# Foldable camera quadcopter drone

## Who it is for
- Beginners and teenagers who want aerial pictures on their phone from something that rides in a day bag.
- Volume: 200,000 a year.

## What it must do
- Send a live 720p picture from a forward camera. The user sets the view by hand or otherwise, from level to straight down.
- Hold its place over the ground, and sense a wall ahead or at either side from 0.4 m.
- Fly for 13 minutes on a charge.
- Show white lights at the front.
- Fold and unfold without tools or loose parts, stay open in flight and stay closed in the bag.

## Size, mass and power
- Folded, over everything that sticks out: at most 170 x 95 x 55 mm.
- Open, over the turning rotors: at most 310 mm wide.
- Ready to fly: 93 g.
- Supply: 3.7 V nominal, about 14 W in a hover.
- Rotor speed: at most 8,000 rpm, to keep the noise down.
- Use: dry, indoors or in calm air, 0 to 40 °C.

## Battery and upkeep
- The owner swaps the battery without tools.
- It charges from an ordinary 5 V lead with a USB micro-B plug, in 2.5 hours or less.
- The owner can replace a damaged rotor blade with a small screwdriver.

## Cost
- Factory cost of at most 12 US dollars with battery, for a shop price near 40 dollars.
- Processes and suppliers are open.

The designer's answer:

## What 8,000 rpm can lift

I start with the mass, because everything else hangs on it. My tally is 27 g for the fuselage mouldings, 36 g for four arms with their drives, 24 g for the battery, 6 g for the cameras, 5 g for the propellers, 5 g for boards and wire and 4 g for screws. That makes 107 g, not 93 g. I size the rotors for 107 g, or 27 g each.

The speed limit settles the propeller. I estimate that a two-bladed one of 112 mm lifts 40 g at 8,000 rpm. Lift goes with the fourth power of the diameter, so a 60 mm propeller would lift 40 x (60/112)^4 = 3.3 g, and one of 102 mm would only just hover. I take 112 mm. It hovers at 8,000 x √(26.75/40), about 6,540 rpm, and needs about 2.3 mN m.

Brushless motors would last longer, but each needs a three-phase driver. At 12 dollars I choose brushed coreless motors, 7 x 16.5 mm, with one MOSFET each. Such a motor gives 0.69 mN m/A. Driving the propeller directly, it would draw 2.3/0.69 + 0.1 = 3.4 A, and four would empty a 0.9 Ah cell in four minutes. Through a 5 to 1 gear at 90 % it draws about 0.85 A. Four motors and 0.45 A for the electronics take 3.85 A, which is 14.2 W at 3.7 V, and 0.85 Ah in 0.22 hours. So the cell is 0.9 Ah, 25 x 47 x 8 mm.

The controller limits each motor to 1.6 A, which gives 0.69 x 1.5 x 5 x 0.9 = 4.7 mN m at the rotor. The motor can carry 0.97 A for good, or 2.7 mN m, enough for a hover. Full throttle on a full cell takes about 1.16 A, so that is for short bursts only. The controller must time them, which isn't in the model yet.

## Two storeys of arms

The arms must fold along the flanks. With all four at one height, the front and rear beams would lie side by side. Each is 11 mm wide, so the folded width would grow by 22 mm, from about 83 to 105 mm, over the limit of 95 mm. I therefore set the rear arms 17.6 mm lower. They fold 108° forward, and the front arms then fold 116° back over them.

A rear hub stands 28.4 mm above the tips of the front legs and a front beam's full-depth underside 28.5 mm. That is no clearance, so the front arm's lower edge steps up to 30.4 mm where the hub passes. The price is a fixed order: rear arms first, each with its outer blade turned aside to pass the front leg.

Each arm turns on a 4 mm post of the upper shell. A lift of 0.37 N at 73.5 mm bends it with 27 N mm. Even if the post took that alone, its section modulus of about 6.2 mm³ gives 4.4 MPa. The ends of the slot in the flank are the stops. A latch with its own spring would add four small parts a side, so I mould a springy leaf into the lower shell instead, with a nose that drops into a notch of the arm's rim. I aim at 50 mN m, ten times the rotor's peak torque.

## Laying the motor down

An upright motor beside the rotor shaft would allow plain spur gears, but its can alone is 16.5 mm tall. With the motor lying in the arm, the whole pod is 14.7 mm high without its leg or foot. I accept a crown gear for that. A seven-tooth pinion drives 35 teeth of module 0.4.

The rotor shaft is 1.5 mm steel in two sintered bushes, 5.2 mm apart between centres. The tooth force is 4.7 mN m / 7 mm = 0.67 N. It acts just below the lower bush, which carries about 0.8 N from it, or 0.3 MPa over 1.5 x 2 mm. Lift pulls the gear's hub against that bush and so sets the mesh. The rotor's end float of 0.15 mm is small beside 0.72 mm of tooth engagement.

The blades turn freely on posts between a hub and a lower plate, and the spin throws them open. The plate grips the flatted end of the shaft with 0.06 mm of interference. The owner pulls the propeller off, undoes two screws and changes the blade. A stop 0.25 mm under the shaft's head takes the push when the propeller goes back on.

## A battery tunnel with everything round it

A cell fixed inside would save a case, but the battery has to come out without tools. So the pack slides out of the tail, held by a moulded tongue. It carries its own charger and micro-USB socket, and rebates along its lower edges key it. The flight board lies above the tunnel, clamped to the roof through a screwed-in cradle. Underneath, a belly cover holds the video module, the downward camera that holds position, and an infrared receiver. Three infrared emitters look ahead and to the sides.

A servo could tilt the forward camera, but the cost again decides for a hand tilt. A rubber ring with 1 mm cord sits in a 0.8 mm gap on each side and gives the friction.

## 200,000 sets of mouldings

This volume means one aircraft every 2.6 minutes round the clock. Printing is out, and injection moulding pays for its tools. Shells, arms and cases are ABS, with skins of 1.1 mm on the shells and 1.0 mm on the arm beams and the camera. Draft is 2° on the fuselage's sides, 1° on most other outer faces and 0.6° on most ribs. The arms are channels open downward, so they need no slides. The upper shell needs two slides for its flank openings and the lower one a single slide for the nose emitter. Windows are smoked PC, the light bar milky PC, the blades PP, the pinion and hub plate PA6 and the crown gear acetal. The shaft is headed from stainless wire, knurled and ground. Arm covers and rear pod caps fit left and right alike, which saves moulds.

I buy the motors, bushes, cell, cameras, video module, switch, connectors, infrared parts, rubber rings and 42 tapping screws.

## Wires and the order of building

Two 0.6 mm leads run down each arm. Slots in its cross ribs pinch them, and they pass beside the hinge sleeve with slack. Folding winds the rear leads 7 mm further round, out of a loop.

Each arm is finished first: bushes, motor, cover, shaft with gear, propeller, pod cap. Windows, button, flight board and cradle go into the upper shell from below, then the arms go onto their posts and are plugged in. The lower shell closes them in. The lamp and belly plugs are then pressed home through a 17 x 14 mm hatch in its chin. The belly cover hides the hatch, and the battery goes in last.

## Against the brief

The model that follows still has the present arms, motors and propellers. It can't be released until they give more lift, as set out at the end, and the buyer has answered on the mass.

- **Folded size:** met, about 153 x 83 x 48.4 mm over blades and lugs.
- **Open width:** met, 278 mm.
- **Mass:** missed, about 107 g against 93 g. Shell skins of 0.8 mm would save at most 27 x 0.3/1.1 = 7 g of the 14 g, so I ask the buyer: may it weigh 107 g, plus whatever stronger motors and a larger cell add?
- **Supply and power:** 3.7 V is met. The hover works out at 14.2 W, to be tested.
- **Rotor speed:** about 7,770 rpm with all four on a full cell, to be tested. With the other three throttled right back, one rotor gets (4.2 - 0.12 - 1.13) V / 0.362 V per 1,000 rpm, about 8,100 rpm: missed. The controller must cap the motor's voltage.
- **Flight time:** to be tested. It uses 94 % of the cell, so there is hardly any reserve. A larger cell must be worked out along with the motors.
- **Picture and view:** the tilt runs from 0 to 95°, so the view is met. The camera gives 720p, but the video module's supplier must confirm that it sends as much live. The radio link is to be tested.
- **Holding place and sensing walls:** to be tested.
- **White lights:** a lamp board sits behind the milky bar in the nose. Its white LEDs are still to be chosen; they need about 3 V, so their light must be worked out for a cell at 3.0 V.
- **Folding without tools or loose parts:** met. The hold of the detents is to be tested.
- **Battery swap:** met. A thumb lifts the tongue by 5°, which raises its 0.8 mm barb by 13.6 x tan 5° = 1.2 mm.
- **Blade change:** a small screwdriver is the only tool. The force to pull a propeller off and push it on again is to be tested.
- **Charging:** the micro-B socket is met. 0.9 Ah at 0.5 A should take about two hours, to be tested.
- **0 to 40 °C:** the charger stops below 0 and above 45 °C. Flight at both ends is to be tested.
- **Cost:** not costed. Parts, mouldings and assembly must be priced against the 12 dollars before release. Brushed motors, the hand tilt, moulded-in springs and shared covers serve it.

The weak spots come from my own choices and stay open. At 3.7 V the lift is only about 123 g, 1.15 times the weight. About twice is usual, and with less the aircraft may sink onto someone before it can be caught, so a stronger motor, a larger propeller and longer arms that keep its blades off the nose must be worked out together, within 8,000 rpm. They may cost mass, open width, folded size and flight time, which must then be checked again. Play in the hinges lets an arm rock by 0.6°, or 0.8 mm at the rotor. If flight tests show that this upsets the control, the sleeves need a closer bore. Two plugs are pressed home through a small hatch. A trial build must show whether a finger fits, or the hatch must grow.

design.py (build123d, millimetres) builds the pieces and their assembly, and ends with product, the parts list, where each made piece names the folder of its shop programs. Its other words: bodies: what moves as one, the first standing still; joins: how the copies of a body hold; joints: a tree, each at 0 in the pose drawn; stops: copies that meet at the end of a range; couples: gears, screws, belts and cables; followers: pushed along until they touch; cables: drawn only; order: each copy with the way it comes from, and how far; show: about six seconds of the product at work; limbs: a latch, tab or flap that bends as part of its piece; yearly: how many are made in a year; spec: the ratings, loads, sizes and flows of such a product; drives: what moves each axis; balances: it walks, flies, swims or balances; tolerances: datums, sizes and fits that matter, by piece. Part 1 of 3:

FILE: design.py
"""Folding camera quadcopter. The nose points to -y, the aircraft's left side is +x."""

import math
from functools import cache

from build123d import *


# ---------------------------------------------------------------- general
WALL, SKIN = 1.0, 1.1  # small mouldings; the two shells
DRAFT, RIB_DRAFT, SHUT_DRAFT = 1.0, 0.6, 3.0
SCREW_D, PILOT_D, CLEAR_D, HEAD_ROOM_D, BOSS_D = 1.4, 1.1, 1.7, 3.1, 3.4  # tapping screws
LONG_SCREW, MEDIUM_SCREW, SHORT_SCREW = 8.0, 6.0, 4.0
WELL_D = HEAD_ROOM_D + 2 * WALL
PCB = 0.8

# ---------------------------------------------------------------- fuselage
RIM_Z, FLOOR_Z, PLATE_Z, CHIN_Z = 29.5, 12.6, 11.4, 25.3  # seam at the nose, seam at the tail, undersides of the lower shell
SKIRT_Y = -5.5  # the seam steps down here
STEP_Y = -9.5  # end wall of the battery tunnel
HULL_DRAFT = 2.0
# Left half of the plan at RIM_Z: x, y, corner radius
NOSE_PLAN = [(0, -60.6, 28), (12.5, -57.6, 18), (21.8, -48.4, 17), (24.7, -36, 30), (23.8, -22, 40), (21.4, -11.6, 1.6), (18.3, -10.2, 0.4)]
TAIL_PLAN = [(18.2, 27, 60), (17, 52, 2.4), (0, 53.4, 80)]
# Flank with two gills and the rear hinge block, at FLOOR_Z
BLOCK_PLAN = [(15, 8.5, 0), (20, 12.6, 1.6), (19.4, 17.6, 0.5), (20.8, 19.2, 1.6), (19.9, 25.8, 0.6), (27.4, 30.2, 4), (27, 37.4, 5), (19.2, 45.8, 4), (15, 47.2, 0)]
BLOCK_Z, BLOCK_BEVEL = 26.2, 0.7
GILL_SLOPE, GILL_END_Y = ((20.6, BLOCK_Z), (17.6, 32.4)), 29  # above the block the gills run out into the flank: x, z
# Flutes in the tail, beside which the folded front pods lie
FLUTE_PLAN = [(22, 32, 0), (22, 47.5, 0), (17.6, 46.5, 0), (15.2, 44.2, 1.5), (16.6, 40.8, 0.3), (14.8, 38.2, 1.5), (17.8, 33.5, 0)]
FLUTE_Z = 31.5
# Roof, one row a station: y, height at the middle, then x and height of the roof's edge, the valley and the fender's crest, then the heights at ROOF_OUT_X
ROOF_OUT_X = (22, 29)
ROOF = [
    (-64, 31.4, 4.0, 31.1, 6.6, 30.8, 9.2, 30.4, 26.2, 22.0),
    (-56, 36.7, 4.6, 36.4, 7.6, 36.1, 10.6, 35.8, 31.8, 27.0),
    (-48, 40.6, 5.4, 40.4, 9.0, 40.2, 12.8, 40.3, 36.4, 30.6),
    (-40, 43.3, 6.6, 43.1, 11.0, 42.6, 15.6, 42.9, 39.8, 33.6),
    (-32, 44.9, 7.8, 44.6, 12.6, 43.8, 17.8, 44.4, 42.0, 34.2),
    (-24, 45.8, 8.8, 45.4, 13.4, 44.4, 18.2, 45.0, 42.6, 34.6),
    (-16, 46.6, 9.8, 46.0, 13.6, 44.6, 17.4, 44.5, 41.4, 34.0),
    (-8, 47.7, 10.2, 46.8, 13.0, 45.0, 15.6, 43.6, 38.8, 32.4),
    (0, 48.4, 9.6, 47.4, 12.4, 45.5, 15.0, 43.6, 38.0, 31.6),
    (8, 48.3, 8.4, 47.5, 11.6, 45.5, 14.6, 43.4, 37.6, 31.2),
    (16, 47.7, 7.2, 47.1, 10.8, 45.3, 14.2, 43.3, 37.8, 31.6),
    (24, 47.0, 6.0, 46.6, 10.0, 45.1, 13.8, 43.3, 38.6, 33.4),
    (32, 46.2, 5.0, 45.9, 9.4, 44.8, 13.4, 43.4, 39.8, 36.0),
    (40, 45.5, 4.6, 45.3, 9.0, 44.5, 13.0, 43.5, 40.6, 37.6),
    (48, 44.7, 4.6, 44.5, 9.0, 43.8, 13.0, 42.9, 40.2, 37.4),
    (56, 43.6, 4.6, 43.4, 9.0, 42.7, 13.0, 41.8, 39.0, 36.2),
]
BLEND = 1.1  # how far the rounded shoulder reaches into roof and flank
BONNET_WINDOW = [(9.4, -49.4, 0.45), (14.2, -41.2, 20), (17.4, -32.6, 8), (17, -22.8, 0.5), (13.2, -27.2, 12), (9.9, -33.8, 4), (9.1, -39.6, 20)]
REAR_WINDOW = [(0, 30.9, 0), (5, 31.1, 0), (8, 29.4, 1.5), (11.6, 31, 1), (10.4, 41, 8), (8.4, 44.8, 2.5), (0, 45.3, 40)]  # left half
WINDOW_FLANGE, WINDOW_SINK, GLUE_GAP = 1.0, 0.1, 0.1  # the flange lies under the shell
# Panel lines, left half: the roof panel, and the side glass that runs on round the windscreen
PANEL_LINES = [[(0, -13.2), (4.4, -12.7), (8.3, -10.4), (10.5, -7.6), (10.4, 4.7), (9.2, 15.1), (8, 21), (11.2, 18.4), (12.9, 15.1), (14.5, 8), (15.6, 1.2), (16.2, -6), (16, -12), (15, -17.6), (11.6, -25.2), (7.1, -33.4), (4.8, -41.5), (0, -45.5)]]
LINE_WIDTH, LINE_DEPTH = 0.5, 0.18
BAR_Z = 30.7  # top of the thin middle of the light bar
LAMP_PLAN, LAMP_Z = [(11, -54.4, 0), (12.6, -60, 0), (23.4, -49, 0), (18.4, -46.2, 0)], (33.6, 35.3)  # a headlamp; its top at the inner and the outer end
LENS_BACK_Y, LENS_BACK_Z = -45.6, 32.0
SIDE_EYE_D, SIDE_EYE_Y, SIDE_EYE_Z = 5.2, 4.2, 31.4
NOSE_EYE_D, NOSE_EYE_Y, NOSE_EYE_Z = 4.8, -59.9, 26.3  # at its tip
CHIN_PLAN = [(0, -51.8, 28), (10.5, -50.8, 14), (19.8, -46, 8), (21.8, -36, 24), (21.2, -22, 40), (20, -12.2, 1.6), (18, -10.6, 0.4)]  # the chin's underside
CHIN_TAB = [(-32, 26), (-28.7, 19.2), (-26.5, 19.2), (-24.8, 16.6), (-23, 16.6), (-22.4, 26)]  # y, z
REAR_STOP = [(15.15, 47.2), (15.15, 45), (16.7, 44.8), (19.6, 42.2), (21.4, 43.5), (19, 47.2)]  # buttress behind a rear arm's stop; its foot stands in a corner of the lower shell's rail
NOSE_SCREW = (18.2, -42.2)
HATCH_X, HATCH_Y = 8.6, (-29.5, -15.4)  # in the chin's floor: a finger presses the lamp and belly plugs home through it
FRONT_STOPS = [(23.6, -35.6), (18, -7.4)]  # ends of the ribs behind a front arm's stops, open and folded
BUTTON_Y, BUTTON_D, BUTTON_Z, BUTTON_TRAVEL = 0.4, 6.2, 48.2, 0.3
FLANGE_Z, BUTTON_LIFT = (45.2, 46.2), 0.5  # its flange stays so far under the roof's collar, and so never holds the switch down

# ---------------------------------------------------------------- arms: drawn about the rotor's axis, x outward, z = 0 on top of the beam
BEAM_W, BEAM_H, NECK_W, NECK_TOP, NECK_BOTTOM = 11.0, 10.5, 10.0, -1.6, -8.6
# The left arms: rotor, height, heading of the beam, pivot, fold; how far from the rotor the beam ends, and how much askew; where its full depth and its cover end; the neck's knee and its inner radius
ARMS = {
    "front": dict(rotor=(77, -63), z=39.0, heading=-31, pivot=(17, -20.5), fold=116, beam=51, skew=2, deep=44, cover=34, knee=58, bend=8, brace=7),
    "rear": dict(rotor=(83, 63), z=21.4, heading=18, pivot=(21.2, 33.6), fold=-108, beam=49, skew=-2, deep=41.5, cover=41.5, knee=60.6, bend=4, brace=6.6),
}
# Post and sleeve share one taper; 0.1 of play over 10.6 of length lets an arm rock by 0.6 degrees
POST_D, SLEEVE_BORE, SLEEVE_D, SLEEVE_TOP, END_PLAY, SPIGOT_H = 4.0, 4.12, 6.4, 2.0, 0.1, 0.9
NECK_WALL, NECK_WEB = 1.9, 1.8
WIRE_D, WIRE_Y, WIRE_PINCH, WIRE_Z = 0.6, 2.0, 1.05, -5.2  # each cross rib has a slot that pinches the pair of leads: its middle, width and top
CAM_R, CAM_H = 5.0, 1.8  # rim of the root, greased, with a notch for open and one for folded
# The leaves whose noses drop into those notches: thickness, and extent in y from the pivot. The front one stands on the chin's floor, the rear one reaches aft from a block
DETENT = {"front": (1.35, -5.0, 5.0), "rear": (1.65, -10.5, 1.0)}
DETENT_FLANKS = {"front": (50, 45), "rear": (58, 40)}  # of a nose: the one that holds the arm open, and the one that holds it folded
# The rim bends a leaf by DETENT_LIFT, to about 1 % of strain. In a notch it stays bent by the preload, and is drawn so far into the rim.
# Each notch lies NOTCH_LEAD degrees beyond its stop, so that the nose presses the arm on the stop. Greased, it lets go at 50 mN m, ten times a rotor's peak torque
DETENT_LIFT, DETENT_PRELOAD, DETENT_LAND, NOTCH_LEAD = 0.65, 0.2, 0.5, 0.6
POD_R, POD_SEAM, POD_BOTTOM, POD_NOSE = 9.4, -6.8, -13.6, -12.0
DOME = [(POD_R - 0.2, -1.6), (8.4, -1.2), (8.1, 0.1), (7.4, 0.4), (4.2, 1.1)]  # radius, z
LUG_D, LUG_TOP, LUG_BOTTOM, LUGS = 3.6, -2.2, -9.8, [(10.1, 0), (-8.4, 6.5), (-8.4, -6.5)]
POD_SHOULDER = [(-2.2, 8.9), (-6.2, 8.5), (-8.5, 8.1), (-10.6, 5.0), (-6.0, 5.0)]  # a flat web that ties a side lug to the drum and to the beam
FOOT_D, FOOT_H = 3.0, 0.9  # under a rear pod
CLIP_X, CLIP_D, CLIP_TOP = (-13.5, -15.3), 2.2, -4.6  # ribs that a propeller guard clips over
VENT_D, VENT_X, VENT_PITCH, VENT_Y = 2.6, -12.2, 4.8, 2.2
LEG_TOP, LEG_TIP = (1.2, 1.2, 8.6, 11.6), (0.2, 1.0, 5.4, 7.4)  # centre, length along the arm, width
COVER_SCREW_X, COVER_SEAT_Z = -31.0, -8.1

# ---------------------------------------------------------------- rotor drive
MOTOR_D, MOTOR_L, MOTOR_SHAFT_D, MOTOR_X, MOTOR_Z = 7.0, 16.5, 0.8, -9.9, -5.1
MOTOR_PLAY, BULKHEAD_BORE = 0.1, 4.4  # the can stops on a bulkhead at each end; the pinion passes through the front one
SADDLES_X = (-14.6, -24.6)
MOTOR_PAD, MOTOR_PAD_X = (7.0, 3.0, 1.2), sum(SADDLES_X) / 2  # foam, squeezed by a third between cover and motor
MODULE, PINION_TEETH, CROWN_TEETH, SHIFT, BACKLASH = 0.4, 7, 35, 0.45, 0.16
RATIO = CROWN_TEETH / PINION_TEETH
PINION_R, PINION_TIP_R, PINION_ROOT_R, PINION_X = MODULE * PINION_TEETH / 2, 1.92, 1.0, (-8.7, -5.9)
CROWN_R, CROWN_TIP_Z, CROWN_ROOT_Z, CROWN_HUB_Z = (6.8, 7.5), MOTOR_Z - 1.2, MOTOR_Z - 2.15, (-10.6, -6.52)
SHAFT_D, SHAFT_Z, SHAFT_FLAT, SHAFT_FLAT_Z, SHAFT_HEAD = 1.5, (CROWN_HUB_Z[0], 5.2), 0.45, 2.2, (2.4, 0.6)
TIP_D, TIP_Z = 1.35, 1.0  # the smooth, flatted end: the propeller is pulled off it to change a blade, and pushed on again
BUSH_D, BUSH_BORE, BUSH_L, BUSH_Z = 3.0, 1.54, 2.0, (-6.5, -1.3)
PRESS, PINION_PRESS, HUB_PRESS = 0.04, 0.05, 0.06  # interference: bushes and the gear on its knurl; pinion; propeller
END_FLOAT = 0.15  # of a rotor between its bushes; warmth and the damp nylon hub plate take up some of it
ANVIL_GAP = 0.25  # keeps the screwed-on cap off the turning shaft
ANVIL_Z = SHAFT_Z[0] - SHAFT_HEAD[1] - ANVIL_GAP  # a pip in the cap, a fin in the leg: it backs the shaft's head while a propeller is pushed on

# ---------------------------------------------------------------- propellers, in the arm's heights
HUB_L, HUB_W, HUB_Z, PLATE_TOP, PLATE_BOTTOM, HUB_NECK_Z = 19.6, 7.2, (5.3, 7.0), 3.6, 2.4, CROWN_HUB_Z[1] + BUSH_Z[1] + BUSH_L - BUSH_Z[0] + END_FLOAT
HUB_RIB_X = 5.7
HUB_GRIP_Z, GUIDE_PLAY = 3.4, 0.03  # the hub plate's bore is tight only above this height: 30 N push it on, and 4 N or more hold it against 0.4 of lift
BLADE_PIVOT, BLADE_POST_D, BLADE_ROOT_R, BLADE_ROOT_T, BLADE_Z = 6.3, 3.0, 3.2, 1.5, 4.45
HUB_SCREW_D, HUB_SCREW_L = 1.2, 3.5
MARK_D, MARK_H, MARK_R = 1.4, 0.25, 6.2  # a raised dot on each clockwise blade and on the pods that take them
# An anticlockwise blade, about its pivot: the plan, and rows of x, half chord, pitch, camber, thickness, height
BLADE_PLAN = [(3.9, -2.4, 0), (10.4, -8.2, 5), (49.6, -3, 1.4), (49.6, 3.2, 1.4), (6.6, 7.5, 4.5), (3.9, 2.4, 0)]
BLADE_ROWS = [(-6, 9.6, 5, 0.0, 1.1, 0.0), (4, 9.6, 11, 0.6, 1.1, 0.0), (14, 9.2, 17, 0.9, 1.05, 0.0), (24, 8.0, 16, 0.8, 0.95, -0.2), (34, 6.7, 15, 0.6, 0.9, -0.7), (44, 5.4, 13, 0.45, 0.85, -1.3), (54, 4.1, 11, 0.3, 0.8, -2.0)]
BLADE_EDGE, BLADE_SWING = 0.6, (-105.5, 98.5)  # the blade meets the hub plate, and the hub
# Each rotor as it stands: arm, side, way of turning, heading of the hub, angle of the blades to the hub
ROTORS = {
    "front left": ("front", 1, -1, 66, 21),
    "front right": ("front", -1, 1, 162, -7),
    "rear left": ("rear", 1, 1, 106, -26),
    "rear right": ("rear", -1, -1, 70, -18),
}

# A left propeller stowed for folding: heading of its hub, angles of its blades to the hub
STOWED = {"front": (61, 91, -95), "rear": (180, 26, 5)}
TUCK, TUCKED_UNTIL = 85, 62  # a rear arm's outer blade is turned aside so far, to pass the front leg, until the arm has folded so far

# ---------------------------------------------------------------- belly and cameras
BELLY_X, BELLY_Y, BELLY_Z, BELLY_STEP_Y = 16.9, (-32.4, 11.7), 6.2, STEP_Y - 1.5
BELLY_SCREWS, BELLY_SEAT_Z = [(13, -27.8), (12.5, 6.5)], 8.6
TILT_Y, TILT_Z, TILT_RANGE = -40.1, 13.0, 95
CAMERA_X, CAMERA_R, CAMERA_NOSE, LENS_D = 11.8, 7.6, 9.6, 6.4
CAMERA_SCREW_X = 6.9
EAR_X, EAR_R, CHEEK_R, CHEEK_H, SPIGOT_D = (12.6, 13.8), 6.8, 7.7, 3.4, 4.0
MODULE_W, MODULE_Z = 8.0, (3.6, 6.0)  # base of the forward camera module
DOWN_Y, DOWN_W, DOWN_H = 2.0, 6.0, 3.0  # downward camera
RECEIVER_Y, RECEIVER, RECEIVER_DOME = -7.0, (5.0, 4.0, 2.0), (3.4, 2.2)  # infrared receiver; its dome looks out under the belly
CORNER_RIB = (-32.0, -30.6, 8.6)  # on the belly, behind each cheek: from y, to y, down to z
VIDEO_X, VIDEO_Y, VIDEO_Z, VIDEO_SCREWS = 10.2, (-30.6, -12.2), 11.5, [(7.6, -28.2), (-7.6, -14.6)]

# ---------------------------------------------------------------- battery and boards
PACK_X, PACK_Y, PACK_Z = 13.8, (STEP_Y + 0.04, 59.5), (FLOOR_Z + 0.05, 25.0)  # its end stands 6 proud of the tail
PACK_WALL = 0.9
KEY_W, KEY_H = 1.5, 1.4  # rebates along the pack's lower edges; upside down, it stops on the rails' feet at the mouth
GRIP_Y, GRIP_H = (54.6, 56.8), 0.5
CELL = (25.0, 47.0, 8.0)  # 802545 with its protection circuit, 0.9 Ah: thirteen minutes of flight. It has room to be 0.5 wider, 1 longer and 0.65 thicker
CELL_Y, CELL_Z, GUARD = 5.4, PACK_Z[0] + 2.8, (20.0, 0.2)  # the guard is a film that shuts the cell off from the latch and its slots: width, thickness
LATCH_X, LATCH_Y, LATCH_T = 5.6, (36.0, 57.6), (1.7, 1.0)  # the tongue, and its thickness at root and pad
BARB_X, BARB_Y, BARB_H = 4.0, (46.8, 49.6), 0.8
PAD_Y, PAD_Z, PAD_RIBS = 52.4, PLATE_Z - 1.5, 3
LATCH_LIFT, LATCH_STOP_Y = 5.0, (53.4, 54.4)  # degrees, until the tongue meets the lid's bulkhead behind the cell
CHARGER_X, CHARGER_Y, CHARGER_Z = 12.4, (-8.2, 3.8), 19.4
CHARGER_PEGS, CHARGE_LAMP, CHARGER_CHIP = [(-10.6, -7.0), (9.5, 2.8)], (-5.8, 2.5), (-8.3, -2.4)
SOCKET = (9.0, 5.0, 3.7)  # two-blade battery connector, 4 mm pitch
SOCKET_Z, BLADE_PITCH, PLUG_L = CHARGER_Z + PCB, 4.0, 4.0
USB_Y, USB_W = -2.2, 8.4  # opening for a USB micro-B plug
CRADLE_Z, CRADLE_END_Y, CRADLE_RAMP = PACK_Z[1] + 0.3, 41.0, (5.0, 2.0)  # the ramp leads a tilted pack in: length, rise
BOARD_Z, BOARD_PLAN = 30.4, [(8.4, -23.6, 1), (8.4, -13, 1), (12.8, -13, 1), (15.5, -7, 1), (15.5, 28.5, 1.5)]  # left half
BOARD_SCREWS = [(s * 11.2, y) for y in (-4.6, 24.6) for s in (1, -1)]
BAROMETER, ANTENNA_PAD, PLUG_PINS_Y = (11.0, 16.4), (0.0, 26.6), -11.0
MOTOR_SOCKETS, VIDEO_SOCKET, LAMP_SOCKET = {"front": (6.6, -9.8), "rear": (4.6, 25.2)}, (3.3, -20.0), (-4.5, -20.0)
EYE_PADS_Y, LAMP_PADS_Y, LAMP_PADS_PITCH, CELL_PADS, THERMISTOR_PAD = 1.6, 5.0, 2.8, (2.2, 1.5), (5.2, 2.3)
SOCKET_PITCH, SOCKET_MOUTH = 1.2, 2.6
FOAM_W, FOAM_H, FOAM_Z = 5.0, 3.0, BOARD_Z + PCB + 0.3  # taped to ribs of the roof; its bare face lies on the barometer's port
SWITCH_W, SWITCH_H, PLUNGER_H = 4.5, 3.0, 7.0
LAMP_BOARD_Y, LAMP_BOARD = -47.0, [(13.5, 0, 0.5), (17.4, 3.4, 1), (17.4, 7.6, 0.8), (13, 9.4, 1)]  # its front face; x, height over the chin's floor


# ================================================================ helpers
def slope(degrees):
    return math.tan(math.radians(degrees))


def polar(radius, degrees, about=(0, 0)):
    return (about[0] + radius * math.cos(math.radians(degrees)), about[1] + radius * math.sin(math.radians(degrees)))


def flipped(corners):
    """The same outline on the other side of x = 0."""
    return [(-c[0], *c[1:]) for c in reversed(corners)]


def both(half):
    """A whole outline from its half on +x."""
    return half + [c for c in flipped(half) if c[0]]


def outline(corners, inset=0.0, z=0.0):
    """A closed outline through corners (x, y, radius), moved inward by inset."""
    points = [Vector(c[0], c[1], z) for c in corners]
    if sum(a.cross(b).Z for a, b in zip(points, points[1:] + points[:1])) < 0:
        return outline(corners[::-1], inset, z)
    runs = []
    for k, corner in enumerate(corners):
        u, v = (points[k] - points[k - 1]).normalized(), (points[(k + 1) % len(points)] - points[k]).normalized()
        turn = math.atan2(u.cross(v).Z, u.dot(v))
        inward = Vector(0, 0, 1).cross(u + v).normalized()
        at = points[k] + inward * (inset / math.cos(turn / 2))
        if len(corner) < 3 or not corner[2]:
            runs.append([at])
            continue
        radius = max(corner[2] - math.copysign(1, turn) * inset, 0.2)
        reach, bulge = radius * abs(math.tan(turn / 2)), math.copysign(radius / math.cos(turn / 2) - radius, turn)
        runs.append([at - u * reach, at + inward * bulge, at + v * reach])
    edges = []
    for run, following in zip(runs, runs[1:] + runs[:1]):
        if len(run) > 1:
            edges.append(Edge.make_three_point_arc(*run))
        edges.append(Edge.make_line(run[-1], following[0]))
    return Wire(edges)


def prism(corners, z0, z1, inset=0.0, draft=DRAFT):
    """The outline at z0, drawn to z1 and narrowing by the draft on its way."""
    if not draft:
        return Solid.extrude(Face(outline(corners, inset, z0)), (0, 0, z1 - z0))
    return Solid.make_loft([outline(corners, inset, z0), outline(corners, inset + abs(z1 - z0) * slope(draft), z1)], ruled=True)


def oblong(x0, x1, y0, y1, radius=0):
    return [(x0, y0, radius), (x1, y0, radius), (x1, y1, radius), (x0, y1, radius)]


def rib(x0, x1, y0, y1, z0, z1, draft=RIB_DRAFT):
    """A rib with its root at z0 and its tip at z1."""
    return prism(oblong(x0, x1, y0, y1), z0, z1, draft=draft)


def slab(x0, x1, y0, y1, z0, z1):
    return rib(x0, x1, y0, y1, z0, z1, 0)


def turned(profile, x=0.0, y=0.0):
    """A profile of (radius, z) revolved about the upright through x, y."""
    face = Face(Wire.make_polygon([(r, 0, z) for r, z in profile]))
    return Solid.revolve(face, 360, Axis.Z).moved(Location((x, y, 0)))


def post(x, y, d, z0, z1, draft=RIB_DRAFT):
    """A boss that is d across at z1, its tip, and thicker at z0."""
    return turned([(0, z0), (d / 2 + abs(z1 - z0) * slope(draft), z0), (d / 2, z1), (0, z1)], x, y)


def pivot_post(x, y, root, tip):
    """A post that hangs from its root, with a lead-in at its tip."""
    r = POST_D / 2
    return turned([(0, root), (r + (root - tip) * slope(RIB_DRAFT), root), (r, tip + 0.3), (r - 0.3, tip), (0, tip)], x, y)


def pin(x, y, d, z0, z1):
    return post(x, y, d, z0, z1, 0)


def across(corners, plane, start, end):
    """An outline drawn on a plane and pushed from start to end along its normal."""
    return plane.location * prism(corners, start, end, draft=0)


def band(line, width, radius=0):
    """The outline of a strip along a line of points; radius rounds the inside of its bends."""
    points, left, right = [Vector(*p) for p in line], [], []
    for k, p in enumerate(points):
        u = (p - points[k - 1] if k else points[1] - p).normalized()
        v = (points[k + 1] - p).normalized() if k < len(points) - 1 else u
        turn = math.atan2(u.cross(v).Z, u.dot(v))
        side = Vector(0, 0, 1).cross(u + v).normalized() * (width / 2 / math.cos(turn / 2))
        bent = bool(radius) and abs(turn) > 1e-6
        left.append(((p + side).X, (p + side).Y, bent * (radius + width * (turn < 0))))
        right.append(((p - side).X, (p - side).Y, bent * (radius + width * (turn > 0))))
    return right + left[::-1]


def pair(shape):
    """A feature and its mirror image on the other flank."""
    return [shape, shape.mirror(Plane.YZ)]


# ================================================================ fuselage skin
def roof_points(row):
    return [(0, row[1]), row[2:4], row[4:6], row[6:8], *zip(ROOF_OUT_X, row[8:])]


def roof_height(row, x):
    points = roof_points(row)
    (x0, z0), (x1, z1) = next((a, b) for a, b in zip(points, points[1:]) if x <= b[0])
    return z0 + (z1 - z0) * (x - x0) / (x1 - x0)


@cache
def under_roof(depth=0.0):
    """All that lies deeper than depth under the roof's surface."""
    sections = []
    for k, row in enumerate(ROOF):
        before, after, points = ROOF[max(k - 1, 0)], ROOF[min(k + 1, len(ROOF) - 1)], roof_points(row)
        falls = [(b[1] - a[1]) / (b[0] - a[0]) for a, b in zip(points, points[1:])]
        left = []
        for i, (x, z) in enumerate(points):
            along = (roof_height(after, x) - roof_height(before, x)) / (after[0] - before[0])
            steep = sum(math.hypot(1, along, fall) for fall in (falls[max(i - 1, 0)], falls[min(i, len(falls) - 1)])) / 2
            left.append(Vector(x, row[0], z - depth * steep))
        line = [Vector(-p.X, p.Y, p.Z) for p in left[:0:-1]] + left
        edges = [Edge.make_bezier(a, b * 2 - (a + c) / 2, c) for a, b, c in zip(line[::2], line[1::2], line[2::2])]
        corners = [line[-1], Vector(line[-1].X, row[0], 0), Vector(line[0].X, row[0], 0), line[0]]
        sections.append(Wire(edges + [Edge.make_line(a, b) for a, b in zip(corners, corners[1:])]))
    return Solid.make_loft(sections)


def hull(inset, z0, z1):
    """The fuselage's sides between two heights, moved inward by inset."""
    return prism(both(NOSE_PLAN + TAIL_PLAN), z0, z1, inset + (z0 - RIM_Z) * slope(HULL_DRAFT), HULL_DRAFT)


def hinge_blocks(inset, z0, z1):
    return prism(both(BLOCK_PLAN), z0, z1, inset + (z0 - FLOOR_Z) * slope(HULL_DRAFT), HULL_DRAFT)


def block_top(depth):
    """All that lies depth under the level, bevelled top of the hinge blocks and the sloping tops of the gills."""
    (x0, z0), (x1, z1) = GILL_SLOPE
    inset = depth * math.hypot(1, (x0 - x1) / (z1 - z0))
    gills = across(both([(x0 - inset + (x0 - x1), z0 - (z1 - z0)), (x1 - inset, z1 - 0.2)]), Plane.XZ, -40, 0)
    level = slab(-40, 40, 0, 60, 0, BLOCK_Z - (depth or BLOCK_BEVEL + 0.1))
    if not depth:
        level += prism(both(BLOCK_PLAN), BLOCK_Z - BLOCK_BEVEL - 0.1, BLOCK_Z, (BLOCK_Z - FLOOR_Z) * slope(HULL_DRAFT) - 0.15, 45)
    return level + (gills & rib(-40, 40, -5, GILL_END_Y - depth, BLOCK_Z - 2, z1 + 1, 30))


def shoulder_section(at, out, reach):
    """What the blend takes off the roof's edge, over a point of the plan where the flank faces out."""
    roof = lambda p: max(hit.Z for hit, _ in under_roof().find_intersection_points(Axis((p.X, p.Y, 0), (0, 0, 1))))
    edge = at - out * (roof(at) - RIM_Z) * slope(HULL_DRAFT)
    inner, up = edge - out * reach, Vector(0, 0, 1)
    corner, low, high = edge + up * roof(edge), edge + out * 0.12 + up * (roof(edge) - reach * 1.25), inner - out * 0.3 + up * (roof(inner - out * 0.3) + 0.1)
    far = corner + (out + up) * 1.5
    return Wire([Edge.make_bezier(low, corner - (out + up) * 0.22 * reach, high), Edge.make_line(high, far), Edge.make_line(far, low)])


def shoulders():
    """The blend of roof and flank: once round the nose, and along each side of the waist and tail."""
    rim = outline(both(NOSE_PLAN + TAIL_PLAN))
    stations = [(rim @ (k / 96), (rim % (k / 96)).cross(Vector(0, 0, 1))) for k in range(96)]
    nose = sorted((s for s in stations if s[0].Y < NOSE_PLAN[5][1] - 1.5), key=lambda s: math.atan2(s[0].X, -s[0].Y))
    nose = [(nose[0][0] + Vector(0.9, 4.2, 0), nose[0][1]), *nose, (nose[-1][0] + Vector(-0.9, 4.2, 0), nose[-1][1])]
    side = sorted((s for s in stations if s[1].X > 0.99 and s[0].Y > NOSE_PLAN[6][1]), key=lambda s: s[0].Y)
    side.append((side[-1][0] + Vector(-0.24, 5, 0), side[-1][1]))
    return [Solid.make_loft([shoulder_section(*s, BLEND) for s in nose]), *pair(Solid.make_loft([shoulder_section(*s, BLEND * min(0.2 + 0.4 * k, 1)) for k, s in enumerate(side)]))]


@cache
def fuselage(depth=0.0):
    """The upper shell's outer body, or the room that lies depth inside it."""
    z0 = FLOOR_Z - depth
    with BuildPart() as body:
        add(hull(depth, z0, 52))
        add(hinge_blocks(depth, z0, GILL_SLOPE[1][1]) & block_top(depth))
        add(pair(prism(FLUTE_PLAN, FLUTE_Z - depth, 53, -depth, -DRAFT)), mode=Mode.SUBTRACT)
        add(under_roof(depth), mode=Mode.INTERSECT)
        if not depth:
            add(shoulders(), mode=Mode.SUBTRACT)
    return body.part


# ================================================================ arm layout
def arm_place(arm, side=1):
    a = ARMS[arm]
    return Pos(side * a["rotor"][0], a["rotor"][1], a["z"]) * Rot(0, 0, 90 - side * (90 - a["heading"]))


def arm_pivot(arm):
    """The pivot of a left arm, as the arm is drawn."""
    at = (arm_place(arm).inverse() * Pos(*ARMS[arm]["pivot"])).position
    return (at.X, at.Y)


def neck_heading(arm):
    x, y = arm_pivot(arm)
    return math.degrees(math.atan2(-y, -ARMS[arm]["knee"] - x))


def neck_plan(arm, past=0.0, into=3.0):
    """The neck, from past its pivot to a little way into the beam."""
    a = ARMS[arm]
    return band([polar(-past, neck_heading(arm), arm_pivot(arm)), (-a["knee"], 0), (into - a["beam"], 0)], NECK_W, a["bend"])


@cache
def arm_slot(arm):
    """What a left arm's neck sweeps in the flank. The slot's ends are the arm's stops."""
    a = ARMS[arm]
    z0, z1 = NECK_BOTTOM - 1.5, NECK_TOP + 0.3
    heading = a["heading"] + neck_heading(arm)
    with BuildPart() as slot:
        neck = arm_place(arm) * prism(neck_plan(arm), z0, z1, -0.04)
        add([neck, neck.rotate(Axis((*a["pivot"], 0), (0, 0, 1)), a["fold"])])
        fan = [polar(-3, heading + a["fold"] / 2, a["pivot"]), *(polar(21, heading + a["fold"] * k / 3, a["pivot"]) for k in range(4))]
        add(prism(fan, a["z"] + z0, a["z"] + z1))
    return slot.part


def lamp_opening(gap=0.0):
    """The notch in the nose that the light bar fills."""
    inner, outer = LAMP_PLAN[1], LAMP_PLAN[2]
    rise = (LAMP_Z[1] - LAMP_Z[0]) / (outer[0] - inner[0])
    top = [(inner[0] - 3, RIM_Z - 2), (outer[0] + 3, RIM_Z - 2), (outer[0] + 3, LAMP_Z[1] + 3 * rise - gap), (inner[0] - 3, LAMP_Z[0] - 3 * rise - gap)]
    with BuildPart() as opening:
        add(pair(prism(LAMP_PLAN, RIM_Z - 1, 38, gap, SHUT_DRAFT) & across(top, Plane.XZ, 40, 70)))
        add(slab(-inner[0], inner[0], -63, -55, RIM_Z - 1, BAR_Z - gap))
    return opening.part


def battery_mouth():
    return rib(-PACK_X - 0.9, PACK_X + 0.9, 49, 80, FLOOR_Z - 1, CRADLE_Z, SHUT_DRAFT)


def side_eye():
    """The left flank's infrared opening."""
    return Plane.YZ.location * post(SIDE_EYE_Y, SIDE_EYE_Z, SIDE_EYE_D, 40, 16.6, DRAFT)


def under_nose():
    """What the upper shell leaves to the lower one, ahead of the seam's step."""
    return across([(-90, 0), (SKIRT_Y + RIM_Z * slope(SHUT_DRAFT), 0), (SKIRT_Y, RIM_Z), (-90, RIM_Z)], Plane.YZ, -50, 50)


def tunnel_end(z):
    """Where the end wall of the battery tunnel stands at a height."""
    return STEP_Y + (CHIN_Z - z) * slope(RIB_DRAFT)


def over_floor():
    """All that lies above the tunnel's floor and behind its end wall."""
    return across([(tunnel_end(FLOOR_Z), FLOOR_Z), (90, FLOOR_Z), (90, 60), (tunnel_end(60), 60)], Plane.YZ, -50, 50)


# ================================================================ shells
@cache
def make_upper_shell():
    with BuildPart() as inside:
        for arm, a in ARMS.items():
            (x, y), top, seat = a["pivot"], a["z"] + SLEEVE_TOP + END_PLAY, a["z"] + NECK_BOTTOM
            roof = 47 if arm == "front" else BLOCK_Z
            add(pair(pivot_post(x, y, roof, seat - SPIGOT_H)))
            # ribs that hold the arm's root down
            add(pair(rib(x - 3.4, x + 3.4, y - 0.55, y + 0.55, roof, top)))
            add(pair(rib(x - 0.55, x + 0.55, y, y + 3.4, roof, top)))
        add(pair(post(*NOSE_SCREW, BOSS_D, 42, RIM_Z + 0.9)))
        # ribs behind the arms' stops
        for boss, stop, z in zip((NOSE_SCREW, BOARD_SCREWS[0]), FRONT_STOPS, (RIM_Z + 0.9, BOARD_Z + PCB + 0.3)):
            add(pair(prism(band([boss, stop], 1.4), 47, z, draft=RIB_DRAFT) - arm_slot("front")))
        add(pair(prism(REAR_STOP, FLOOR_Z + 0.1, 46, draft=-0.5) - arm_slot("rear")))
        add([post(x, y, BOSS_D, 48, BOARD_Z + PCB) for x, y in BOARD_SCREWS])
        # a rib that backs the board over the hatch, and a cross that carries the barometer's foam
        add(rib(-4, 4, VIDEO_SOCKET[1] - 0.62, VIDEO_SOCKET[1] + 0.62, 47, BOARD_Z + PCB))
        with Locations(BAROMETER):
            add([rib(-2.2, 2.2, -0.6, 0.6, 47, FOAM_Z + FOAM_H), rib(-0.6, 0.6, -2.2, 2.2, 47, FOAM_Z + FOAM_H)])
        add(post(0, BUTTON_Y, BUTTON_D + 2.6, 49, FLANGE_Z[1] + BUTTON_LIFT))
        # the rear posts reach below the rim, to the floors of their collars, so that the screws leave the sleeves their end play
        add(fuselage(SKIN / 2) + slab(-40, 40, 0, 60, 0, FLOOR_Z), mode=Mode.INTERSECT)
    with BuildPart() as lines:
        for line in PANEL_LINES:
            whole = line + flipped(line)[1:-1]
            add(prism(whole, 38, 50, -LINE_WIDTH / 2, 0) - prism(whole[::-1], 37, 51, LINE_WIDTH / 2, 0))
        add(under_roof(LINE_DEPTH), mode=Mode.SUBTRACT)
    with BuildPart() as shell:
        add(fuselage())
        add(fuselage(SKIN), mode=Mode.SUBTRACT)
        add(under_nose(), mode=Mode.SUBTRACT)
        add([*pair(arm_slot("front")), *pair(arm_slot("rear")), lamp_opening(), battery_mouth(), *pair(side_eye())], mode=Mode.SUBTRACT)
        add([*pair(prism(BONNET_WINDOW, 37.9, 50, draft=0)), prism(both(REAR_WINDOW), 40, 50, draft=0)], mode=Mode.SUBTRACT)
        add(lines.part, mode=Mode.SUBTRACT)
        add(inside.part)
        add(pin(0, BUTTON_Y, BUTTON_D + 0.4, 44, 50), mode=Mode.SUBTRACT)
        # pilot holes
        for a in ARMS.values():
            tip = a["z"] + NECK_BOTTOM - SPIGOT_H
            add(pair(post(*a["pivot"], PILOT_D - 0.08, tip, tip + 7.6)), mode=Mode.SUBTRACT)
        add(pair(pin(*NOSE_SCREW, PILOT_D, RIM_Z, RIM_Z + 4.6)), mode=Mode.SUBTRACT)
        add([post(x, y, PILOT_D - 0.08, BOARD_Z + PCB, BOARD_Z + 5.6) for x, y in BOARD_SCREWS], mode=Mode.SUBTRACT)
    return shell.part


def chin_room(depth):
    """The chin's outer body, or the room at a depth of 0 to 1 walls inside it."""
    rim, floor = NOSE_PLAN, CHIN_PLAN
    if depth:
        rim, floor = rim[:5] + [(21.4, -11.2 + 1.6 * (1 - depth), 0)], floor[:5] + [(19.6, -12.1 + 1.6 * (1 - depth), 0)]
    else:
        rim, floor = rim + [(18.3, STEP_Y + 2, 0)], floor + [(18, STEP_Y + 2, 0)]
    levels = [(floor, 0.3 * depth, CHIN_Z + SKIN * depth), (rim, 1.3 * depth, RIM_Z - 1 + depth), (rim, 1.3 * depth, RIM_Z + depth)]
    return Solid.make_loft([outline(both(plan), inset, z) for plan, inset, z in levels], ruled=True)


def eye_pod(depth):
    """The pod under the light bar that holds the forward infrared eye."""
    low, high = NOSE_EYE_Z - 3.6 + depth, RIM_Z - 0.8 + 2 * depth
    return Solid.make_loft([outline(oblong(-3.2, 3.2, -58.6, -50.4, 1.8), depth, low), outline(oblong(-8, 8, -59.2, -48.4, 3), depth, high)], ruled=True)


def nose_eye_hole():
    return Plane.XZ.location * post(0, NOSE_EYE_Z, NOSE_EYE_D + 0.2, 75, 57.3, 0.5)


def end_wall(y0, y1, z):
    return rib(-18, 18, y0, y1, RIM_Z, z)


def step_relief():
    """Beside the tunnel's end wall the step leans, for the mould's shut-off."""
    top, foot = (tunnel_end(RIM_Z), RIM_Z), PLATE_Z - 1
    return across([top, (STEP_Y - 0.6, RIM_Z), (STEP_Y - 1, foot), (STEP_Y + (RIM_Z - foot) * slope(SHUT_DRAFT), foot)], Plane.YZ, -50, 50) - end_wall(-20, 0, foot - 1)


def leaf_box(arm):
    """A left detent leaf: its extents in x, y and z."""
    (x, y), (thick, y0, y1) = ARMS[arm]["pivot"], DETENT[arm]
    return (x - CAM_R - thick, x - CAM_R), (y + y0, y + y1), (CHIN_Z + SKIN if arm == "front" else PLATE_Z, ARMS[arm]["z"] + NECK_TOP)


def nose_plan(arm, inner, outer):
    """The flanks of a left leaf's nose between two distances from the pivot, which is the origin."""
    way, tip = math.copysign(1, ARMS[arm]["fold"]), CAM_R - DETENT_LIFT
    flanks = [[(-r, s * (DETENT_LAND / 2 + (r - tip) / slope(flank))) for r in (inner, outer)] for s, flank in zip((way, -way), DETENT_FLANKS[arm])]
    return flanks[0] + flanks[1][::-1]


def detent_leaf(arm):
    """The front leaf bends across its nose, which is therefore only as tall as the rim."""
    (x, y), ((x0, x1), (y0, y1), (z0, z1)) = ARMS[arm]["pivot"], leaf_box(arm)
    nose = [(x + u, y + v) for u, v in nose_plan(arm, CAM_R - DETENT_LIFT, CAM_R + 0.2)]
    with BuildPart() as leaf:
        if arm == "front":
            add([prism(oblong(x0, x1, y0, y1), z1, z0 - 0.2, draft=-0.5), prism(nose, z1, z1 - CAM_H, draft=-0.5)])
        else:
            add([prism([(x0, y0 - 0.8), (x1, y0 - 0.8), (x1, y1), (x0 + 0.7, y1), (x0, y1 - 1.5)], z1, z0, draft=-0.5), prism(nose, z1, z0, draft=-0.5)])
        add(across([(x1 + 0.15, z1), (x1 + 0.85, z1 - 0.6), (x1 + 0.85, z1)], Plane.XZ, -y - 2, 2 - y), mode=Mode.SUBTRACT)
    return leaf.part


def nose_window():
    """The way through the chin's floor for the steel under a front leaf's nose."""
    y, ((_, x), _, (_, top)) = ARMS["front"]["pivot"][1], leaf_box("front")
    return Solid.make_loft([outline(oblong(x - 0.14, x + 1.55, y - 1.8, y + 1.8), z=CHIN_Z - 1), outline(oblong(x - 0.03, x + 0.95, y - 1.2, y + 1.2), z=top - CAM_H)], ruled=True)


def leaf_slot():
    (x0, x1), (y0, y1), _ = leaf_box("rear")
    return slab(x0 - 1.1, x1 + 1.7, y0, y1 + 1.1, PLATE_Z, FLOOR_Z)


def shell_wells():
    """The left screws that join the shells, front pivot, rear pivot and nose: x, y, the height of the well's mouth and of the boss's tip."""
    tips = [a["z"] + NECK_BOTTOM - SPIGOT_H for a in ARMS.values()]
    return [(*ARMS["front"]["pivot"], CHIN_Z, tips[0]), (*ARMS["rear"]["pivot"], tips[1] - WALL - 1.2, tips[1]), (*NOSE_SCREW, CHIN_Z, RIM_Z + 0.9)]


def plug_slot():
    """The pocket of the power plug, with its lead-in, the way for the front motors' leads, and the hatch."""
    with BuildPart() as slot:
        add(rib(-14.5, 14.5, STEP_Y - 4, STEP_Y + 1, RIM_Z + 1, CHIN_Z + SKIN, SHUT_DRAFT))
        add(rib(-SOCKET[0] / 2 + 0.9, SOCKET[0] / 2 - 0.9, STEP_Y - 3, STEP_Y + 1, RIM_Z + 1, SOCKET_Z - 1, 0.5))
        pocket = oblong(-SOCKET[0] / 2 - 0.25, SOCKET[0] / 2 + 0.25, STEP_Y - PLUG_L - 0.15, STEP_Y - 1.05)
        add([prism(pocket, CHIN_Z + SKIN + 0.2, SOCKET_Z - 1, draft=0.5), prism(pocket, CHIN_Z + SKIN + 0.1, CHIN_Z + 0.3, -0.4, 35)])
        add(prism(oblong(-HATCH_X, HATCH_X, *HATCH_Y, 2), CHIN_Z, CHIN_Z + 2, draft=0))
    return slot.part

@cache
def make_lower_shell():
    with BuildPart() as shell:
        # floor of the battery tunnel, with the ledges under the rear arms
        add(prism(both(NOSE_PLAN + TAIL_PLAN), PLATE_Z, FLOOR_Z, (FLOOR_Z - RIM_Z) * slope(HULL_DRAFT), 0))
        add(prism(both(BLOCK_PLAN), PLATE_Z, FLOOR_Z, draft=0))
        add(slab(-40, 40, -70, tunnel_end(FLOOR_Z), 0, RIM_Z), mode=Mode.SUBTRACT)
        # end wall of the tunnel, and the chin above it
        add([end_wall(STEP_Y - SKIN, 0, PLATE_Z), chin_room(0), eye_pod(0)])
        add(over_floor(), mode=Mode.SUBTRACT)
        add(pair(rib(17.2, 18.7, STEP_Y - 1, 0, FLOOR_Z, RIM_Z) & over_floor() & Pos(0, -0.1, 0) * under_nose()))
        add(pair(across(CHIN_TAB, Plane.YZ, 15, 20) & rib(BELLY_X + 0.1, BELLY_X + 1.3, -40, -15, CHIN_Z + 0.7, 15)))
        # the housing whose front wall takes the pack's push off the power plug
        add(rib(-SOCKET[0] / 2 - 1.4, SOCKET[0] / 2 + 1.4, STEP_Y - PLUG_L - 1.4, STEP_Y - 0.5, CHIN_Z + 0.5, SOCKET_Z - 2))
        add([chin_room(1), eye_pod(1)], mode=Mode.SUBTRACT)
        add([nose_eye_hole(), plug_slot(), step_relief()], mode=Mode.SUBTRACT)
        # rails for the pack with a ramp and a keying foot at the mouth, lips inside the skirt and behind the rear buttresses
        (x0, x1), (root, free), (_, top) = leaf_box("rear")
        rail, key = PACK_X + 0.1, PACK_X - KEY_W + 0.25
        add(pair(rib(rail, rail + 1.1, -7, root - 3, FLOOR_Z, FLOOR_Z + 5)))
        add(pair(prism([(rail, free + 1.4), (rail + 1.1, free + 1.4), (rail + 1.1, 49.5), (rail + 0.6, 49.5), (rail, 47.5)], FLOOR_Z, FLOOR_Z + 5, draft=RIB_DRAFT)))
        add(pair(prism([(key, 45), (rail + 0.3, 45), (rail + 0.3, 52), (key + 0.3, 52), (key, 51)], FLOOR_Z, FLOOR_Z + KEY_H - 0.2, draft=RIB_DRAFT)))
        add(pair(rib(16.5, 17.5, -3, 7, FLOOR_Z, FLOOR_Z + 1.4)))
        add(pair(rib(PACK_X + 0.6, 16.5, REAR_STOP[0][1] + 0.15, 48.8, FLOOR_Z, FLOOR_Z + 3)))
        # seats of the pivots and of the nose screws
        front, rear, nose = shell_wells()
        add([*pair(post(*nose[:2], WELL_D + 0.2, CHIN_Z + 0.9, nose[3])), *pair(post(*rear[:2], WELL_D + 0.4, PLATE_Z, rear[2]))])
        for (x, y, _, tip), foot in ((front, CHIN_Z + 0.9), (rear, FLOOR_Z)):
            add(pair(post(x, y, SLEEVE_D + 0.1, foot, tip + SPIGOT_H)))
            add(pair(post(x, y, POST_D + 0.2, tip + SPIGOT_H, tip)), mode=Mode.SUBTRACT)
        for x, y, mouth, tip in (front, rear, nose):
            add([*pair(post(x, y, HEAD_ROOM_D, mouth - 1, tip - WALL)), *pair(pin(x, y, CLEAR_D, mouth, tip))], mode=Mode.SUBTRACT)
        # detent leaves. Each rear one hangs in a slot of the floor, from a block that is ramped for the pack; ribs stiffen the floor under each front one
        add(pair(leaf_slot()), mode=Mode.SUBTRACT)
        block = [(rail - 0.02, root - 3.8), (x1 + 0.4, root - 3.8), (x1 + 0.4, root), (x0 - 0.2, root), (rail - 0.02, root - 1.8)]
        add([*pair(detent_leaf("front")), *pair(detent_leaf("rear")), *pair(prism(block, FLOOR_Z, top, draft=RIB_DRAFT))])
        for s in (1, -1):
            add(pair(rib(HATCH_X + 1.2, BELLY_X - 1.5, front[1] + s * 2.0, front[1] + s * 3.1, CHIN_Z + 0.2, CHIN_Z - 2.2)))
        add(pair(nose_window()), mode=Mode.SUBTRACT)
        # bosses for the belly cover
        for (x, y), root in zip(BELLY_SCREWS, (CHIN_Z + 0.2, PLATE_Z + 0.2)):
            add(pair(post(x, y, BOSS_D, root, BELLY_SEAT_Z)))
            add(pair(pin(x, y, PILOT_D, BELLY_SEAT_Z, BELLY_SEAT_Z + 4)), mode=Mode.SUBTRACT)
        # slots for the lamp board, pegs behind the light bar
        for y0, y1 in ((LAMP_BOARD_Y - 1.25, LAMP_BOARD_Y - 0.15), (LAMP_BOARD_Y + PCB + 0.15, LAMP_BOARD_Y + PCB + 1.25)):
            add(pair(rib(9, 12, y0, y1, CHIN_Z + 0.9, RIM_Z - 0.2)))
        add(pair(rib(9.2, 10.8, -55, -53.8, RIM_Z - 2, RIM_Z + 1.6)))
        # ribs that stop the camera when it is level
        add(pair(rib(6, 7.1, TILT_Y - 6, TILT_Y - 4.6, CHIN_Z + 0.2, TILT_Z + CAMERA_R - 0.06)))
        # window for the pack's barb, notch for its thumb pad, and a window that saves weight over the belly
        add(slab(-BARB_X - 0.4, BARB_X + 0.4, BARB_Y[0] - 0.6, BARB_Y[1] + 0.3, PLATE_Z, FLOOR_Z), mode=Mode.SUBTRACT)
        add(prism(oblong(-LATCH_X - 1.4, LATCH_X + 1.4, PAD_Y - 0.4, 60, 1), PLATE_Z, FLOOR_Z, draft=0), mode=Mode.SUBTRACT)
        add(prism(oblong(-9, 9, -3, BELLY_Y[1] - 2, 3), PLATE_Z, FLOOR_Z, draft=0), mode=Mode.SUBTRACT)
    return shell.part


def window(plan, cored):
    with BuildPart() as pane:
        add(prism(plan, 36, 50, -WINDOW_FLANGE, 0) & under_roof(SKIN + GLUE_GAP))
        add(prism(plan, 36, 50, GLUE_GAP, 0) & under_roof(WINDOW_SINK))
        add(under_roof(2 * SKIN + GLUE_GAP), mode=Mode.SUBTRACT)
        if cored:
            add(prism(cored, 35, 50, draft=0) & under_roof(SKIN + 0.4), mode=Mode.SUBTRACT)
    return pane.part


@cache
def make_left_bonnet_window():
    with BuildPart() as pane:
        add(window(BONNET_WINDOW, None))
        add(pin(*ARMS["front"]["pivot"], POST_D + 1.4, 30, 50), mode=Mode.SUBTRACT)
    return pane.part


def make_right_bonnet_window():
    with BuildPart() as pane:
        add(make_left_bonnet_window().mirror(Plane.YZ))
    return pane.part


def make_rear_window():
    return window(both(REAR_WINDOW), oblong(-8.6, 8.6, 32.4, 42.8, 2))


def make_light_bar():
    with BuildPart() as bar:
        add(hull(0, RIM_Z, 37) & lamp_opening(0.15))
        add(hull(SKIN + 0.15, RIM_Z, LENS_BACK_Z) & slab(-30, 30, -70, LENS_BACK_Y, 20, 40))
        add(prism(both(NOSE_PLAN[:4] + [(*NOSE_PLAN[4][:2], 0)]), RIM_Z - 1, 38, SKIN + 1.3, -DRAFT), mode=Mode.SUBTRACT)
    return bar.part


def make_button():
    """z as in the aircraft; its stem rests on the switch's plunger."""
    r, foot, (low, high) = BUTTON_D / 2, BOARD_Z + PCB + PLUNGER_H, FLANGE_Z
    with BuildPart() as button:
        add(turned([(0, low), (r + 1, low), (r + 1, high), (r, high), (r - 0.03, BUTTON_Z - 0.2), (r - 0.25, BUTTON_Z),
                    (r - 0.8, BUTTON_Z), (r - 1.1, BUTTON_Z - 0.5), (r - 1.5, BUTTON_Z - 0.5), (r - 1.8, BUTTON_Z - 0.2), (0, BUTTON_Z - 0.1)]))
        # a cross-shaped stem whose four toes go round the plunger
        add([rib(-2.5, 2.5, -0.65, 0.65, low, foot - 1.2), rib(-0.65, 0.65, -2.5, 2.5, low, foot - 1.2)])
        add(post(0, 0, 2.5, foot - 1.2, foot, DRAFT), mode=Mode.SUBTRACT)
    return button.part


def make_cradle():
    """The roof of the battery tunnel. Its four wells clamp the flight board to the upper shell; it leaves the board's sockets free."""
    with BuildPart() as cradle:
        with BuildSketch(Plane.XY.offset(CRADLE_Z)):
            with Locations((0, BOARD_SCREWS[0][1])):
                RectangleRounded(2 * PACK_X + 1, WELL_D + 0.7, 2)
            with Locations((0, 8)):
                Rectangle(10, 22)
            with Locations((0, CRADLE_END_Y - 12)):
                RectangleRounded(2 * PACK_X + 1, 24, 2)
                RectangleRounded(16.6, 16, 3, mode=Mode.SUBTRACT)
            # a notch that lets it pass the power plug's blades
            with Locations((0, STEP_Y)):
                Rectangle(BLADE_PITCH + 2, 9.4, mode=Mode.SUBTRACT)
        extrude(amount=WALL)
        y, z = CRADLE_END_Y + CRADLE_RAMP[0], CRADLE_Z + CRADLE_RAMP[1]
        add(across([(CRADLE_END_Y, CRADLE_Z), (y, z), (y, z + WALL), (CRADLE_END_Y - 0.2, CRADLE_Z + WALL)], Plane.YZ, -9, 9))
        for x, y in BOARD_SCREWS:
            add(post(x, y, WELL_D, CRADLE_Z + WALL, BOARD_Z))
            add([post(x, y, HEAD_ROOM_D, CRADLE_Z, BOARD_Z - WALL), pin(x, y, CLEAR_D, CRADLE_Z, BOARD_Z)], mode=Mode.SUBTRACT)
    return cradle.part


# ================================================================ arms
def beam(arm, depth=0.0):
    """The beam's outer body, or the channel that lies depth inside it."""
    a = ARMS[arm]
    z0 = -BEAM_H - depth
    plan = [(-a["beam"] - a["skew"], -BEAM_W / 2), (-4, -BEAM_W / 2), (-4, BEAM_W / 2), (a["skew"] - a["beam"], BEAM_W / 2)]
    return prism(plan, z0, -depth, depth - depth * slope(DRAFT))


def beam_ramp(arm):
    """The slope from the beam's top down to the neck."""
    a, half = ARMS[arm], NECK_W / 2 - 0.2
    skew = a["skew"] * half / (BEAM_W / 2)
    plans = [([(-end - skew, -half), (4 - a["beam"], -half), (4 - a["beam"], half), (skew - end, half)], z) for end, z in ((a["beam"] + 1.6, NECK_TOP - 0.1), (a["beam"] - 0.5, -0.2))]
    return Solid.make_loft([outline(plan, z=z) for plan, z in plans], ruled=True)


def pod(depth=0.0):
    r = POD_R - depth
    if depth:
        return turned([(0, POD_SEAM - 1), (r + 0.02, POD_SEAM - 1), (r - 0.15, -1.5 - depth), (8.1 - depth, -1.3 - depth), (8 - depth, 0.4 - depth), (4.2, 1.1 - depth), (0, 1.1 - depth)])
    return turned([(0, POD_SEAM), (r, POD_SEAM), *DOME, (0, DOME[-1][1])])


def arm_room(arm, depth):
    a, thick = ARMS[arm], depth * NECK_WALL / WALL
    with BuildPart() as room:
        add([beam(arm, depth) & rib(2.2 - a["beam"] + depth, 5, -9, 9, -14, 2), pod(depth)])
        add(prism(neck_plan(arm, 2 + depth, 6), NECK_BOTTOM - 3, NECK_TOP - thick, thick - 3 * slope(DRAFT)))
    return room.part


def stepped_edge(deep, y0):
    rise = BEAM_H + NECK_BOTTOM
    edge = [(-120, NECK_BOTTOM), (-deep - 1.3 * rise, NECK_BOTTOM), (-deep, -BEAM_H), (POD_NOSE - 0.25, -BEAM_H), (POD_NOSE, POD_SEAM), (40, POD_SEAM)]
    return across(edge + [(40, -40), (-120, -40)], Plane.XZ, -40, -y0)


def arm_underside(arm):
    """All that lies under the arm's stepped lower edge. The folding rear hub passes under a front arm with over 1 to spare."""
    a = ARMS[arm]
    return stepped_edge(a["deep"], -40) + stepped_edge(a["cover"], -2)


def root_relief(arm):
    """Behind the pivot the root is open under its rim, for the wires."""
    return Pos(*arm_pivot(arm)) * Rot(0, 0, neck_heading(arm)) * prism([(-8, -8), (0.5, -8), (0.5, 2), (2.7, 2), (2.7, 8), (-8, 8)], NECK_BOTTOM - 1, NECK_TOP - CAM_H, draft=SHUT_DRAFT)


def comb(half, thick, root):
    """A cross rib with the slot that pinches the leads, flared at its mouth."""
    slot = [(WIRE_Y + s * (WIRE_PINCH / 2 + more), z) for s in (1, -1) for more, z in ((0, WIRE_Z), (0.05, NECK_BOTTOM + 0.7), (0.4, NECK_BOTTOM - 0.1))[::s]]
    return rib(-thick / 2, thick / 2, -half, half, root, NECK_BOTTOM) - across(slot, Plane.YZ, -2, 2)


def neck_ribs(arm):
    """A web from the sleeve to the cover's boss, and cross ribs that keep the open neck from twisting and hold the leads."""
    a, pivot, heading = ARMS[arm], arm_pivot(arm), neck_heading(arm)
    half = NECK_W / 2 - 0.7
    with BuildPart() as ribs:
        add(prism(band([pivot, (-a["knee"], 0), (2 - a["beam"], 0)], NECK_WEB, a["bend"] + (NECK_W - NECK_WEB) / 2), NECK_TOP - 0.5, NECK_BOTTOM, draft=RIB_DRAFT))
        add(rib(1.9 - a["beam"], COVER_SCREW_X, -0.6, 0.6, -0.5, COVER_SEAT_Z + 0.3))
        add(Pos(*pivot) * Rot(0, 0, heading) * rib(0.6, 2.4, -half, 0, NECK_TOP - 0.5, NECK_BOTTOM))
        with Locations(Pos(*polar(a["brace"], heading, pivot)) * Rot(0, 0, heading), Pos(1.4 - a["beam"], 0), Pos(4.4 - a["knee"], 0)):
            add(comb(half, NECK_WEB, NECK_TOP - 0.5))
        add(Pos(9 - a["beam"], 0) * comb(BEAM_W / 2 - 0.6, 1.1, -0.5))
    return ribs.part


def pod_shoulders(corners, z):
    web = prism(corners, POD_SEAM, z)
    return [web, web.mirror(Plane.XZ)]


def motor_seat(x0, x1, d):
    """A round seat for the motor, open downward."""
    seat = Plane.YZ.location * pin(0, MOTOR_Z, d, x0, x1)
    return [seat, prism(oblong(x0, x1, -d / 2, d / 2), MOTOR_Z, -BEAM_H - 1, draft=0)]
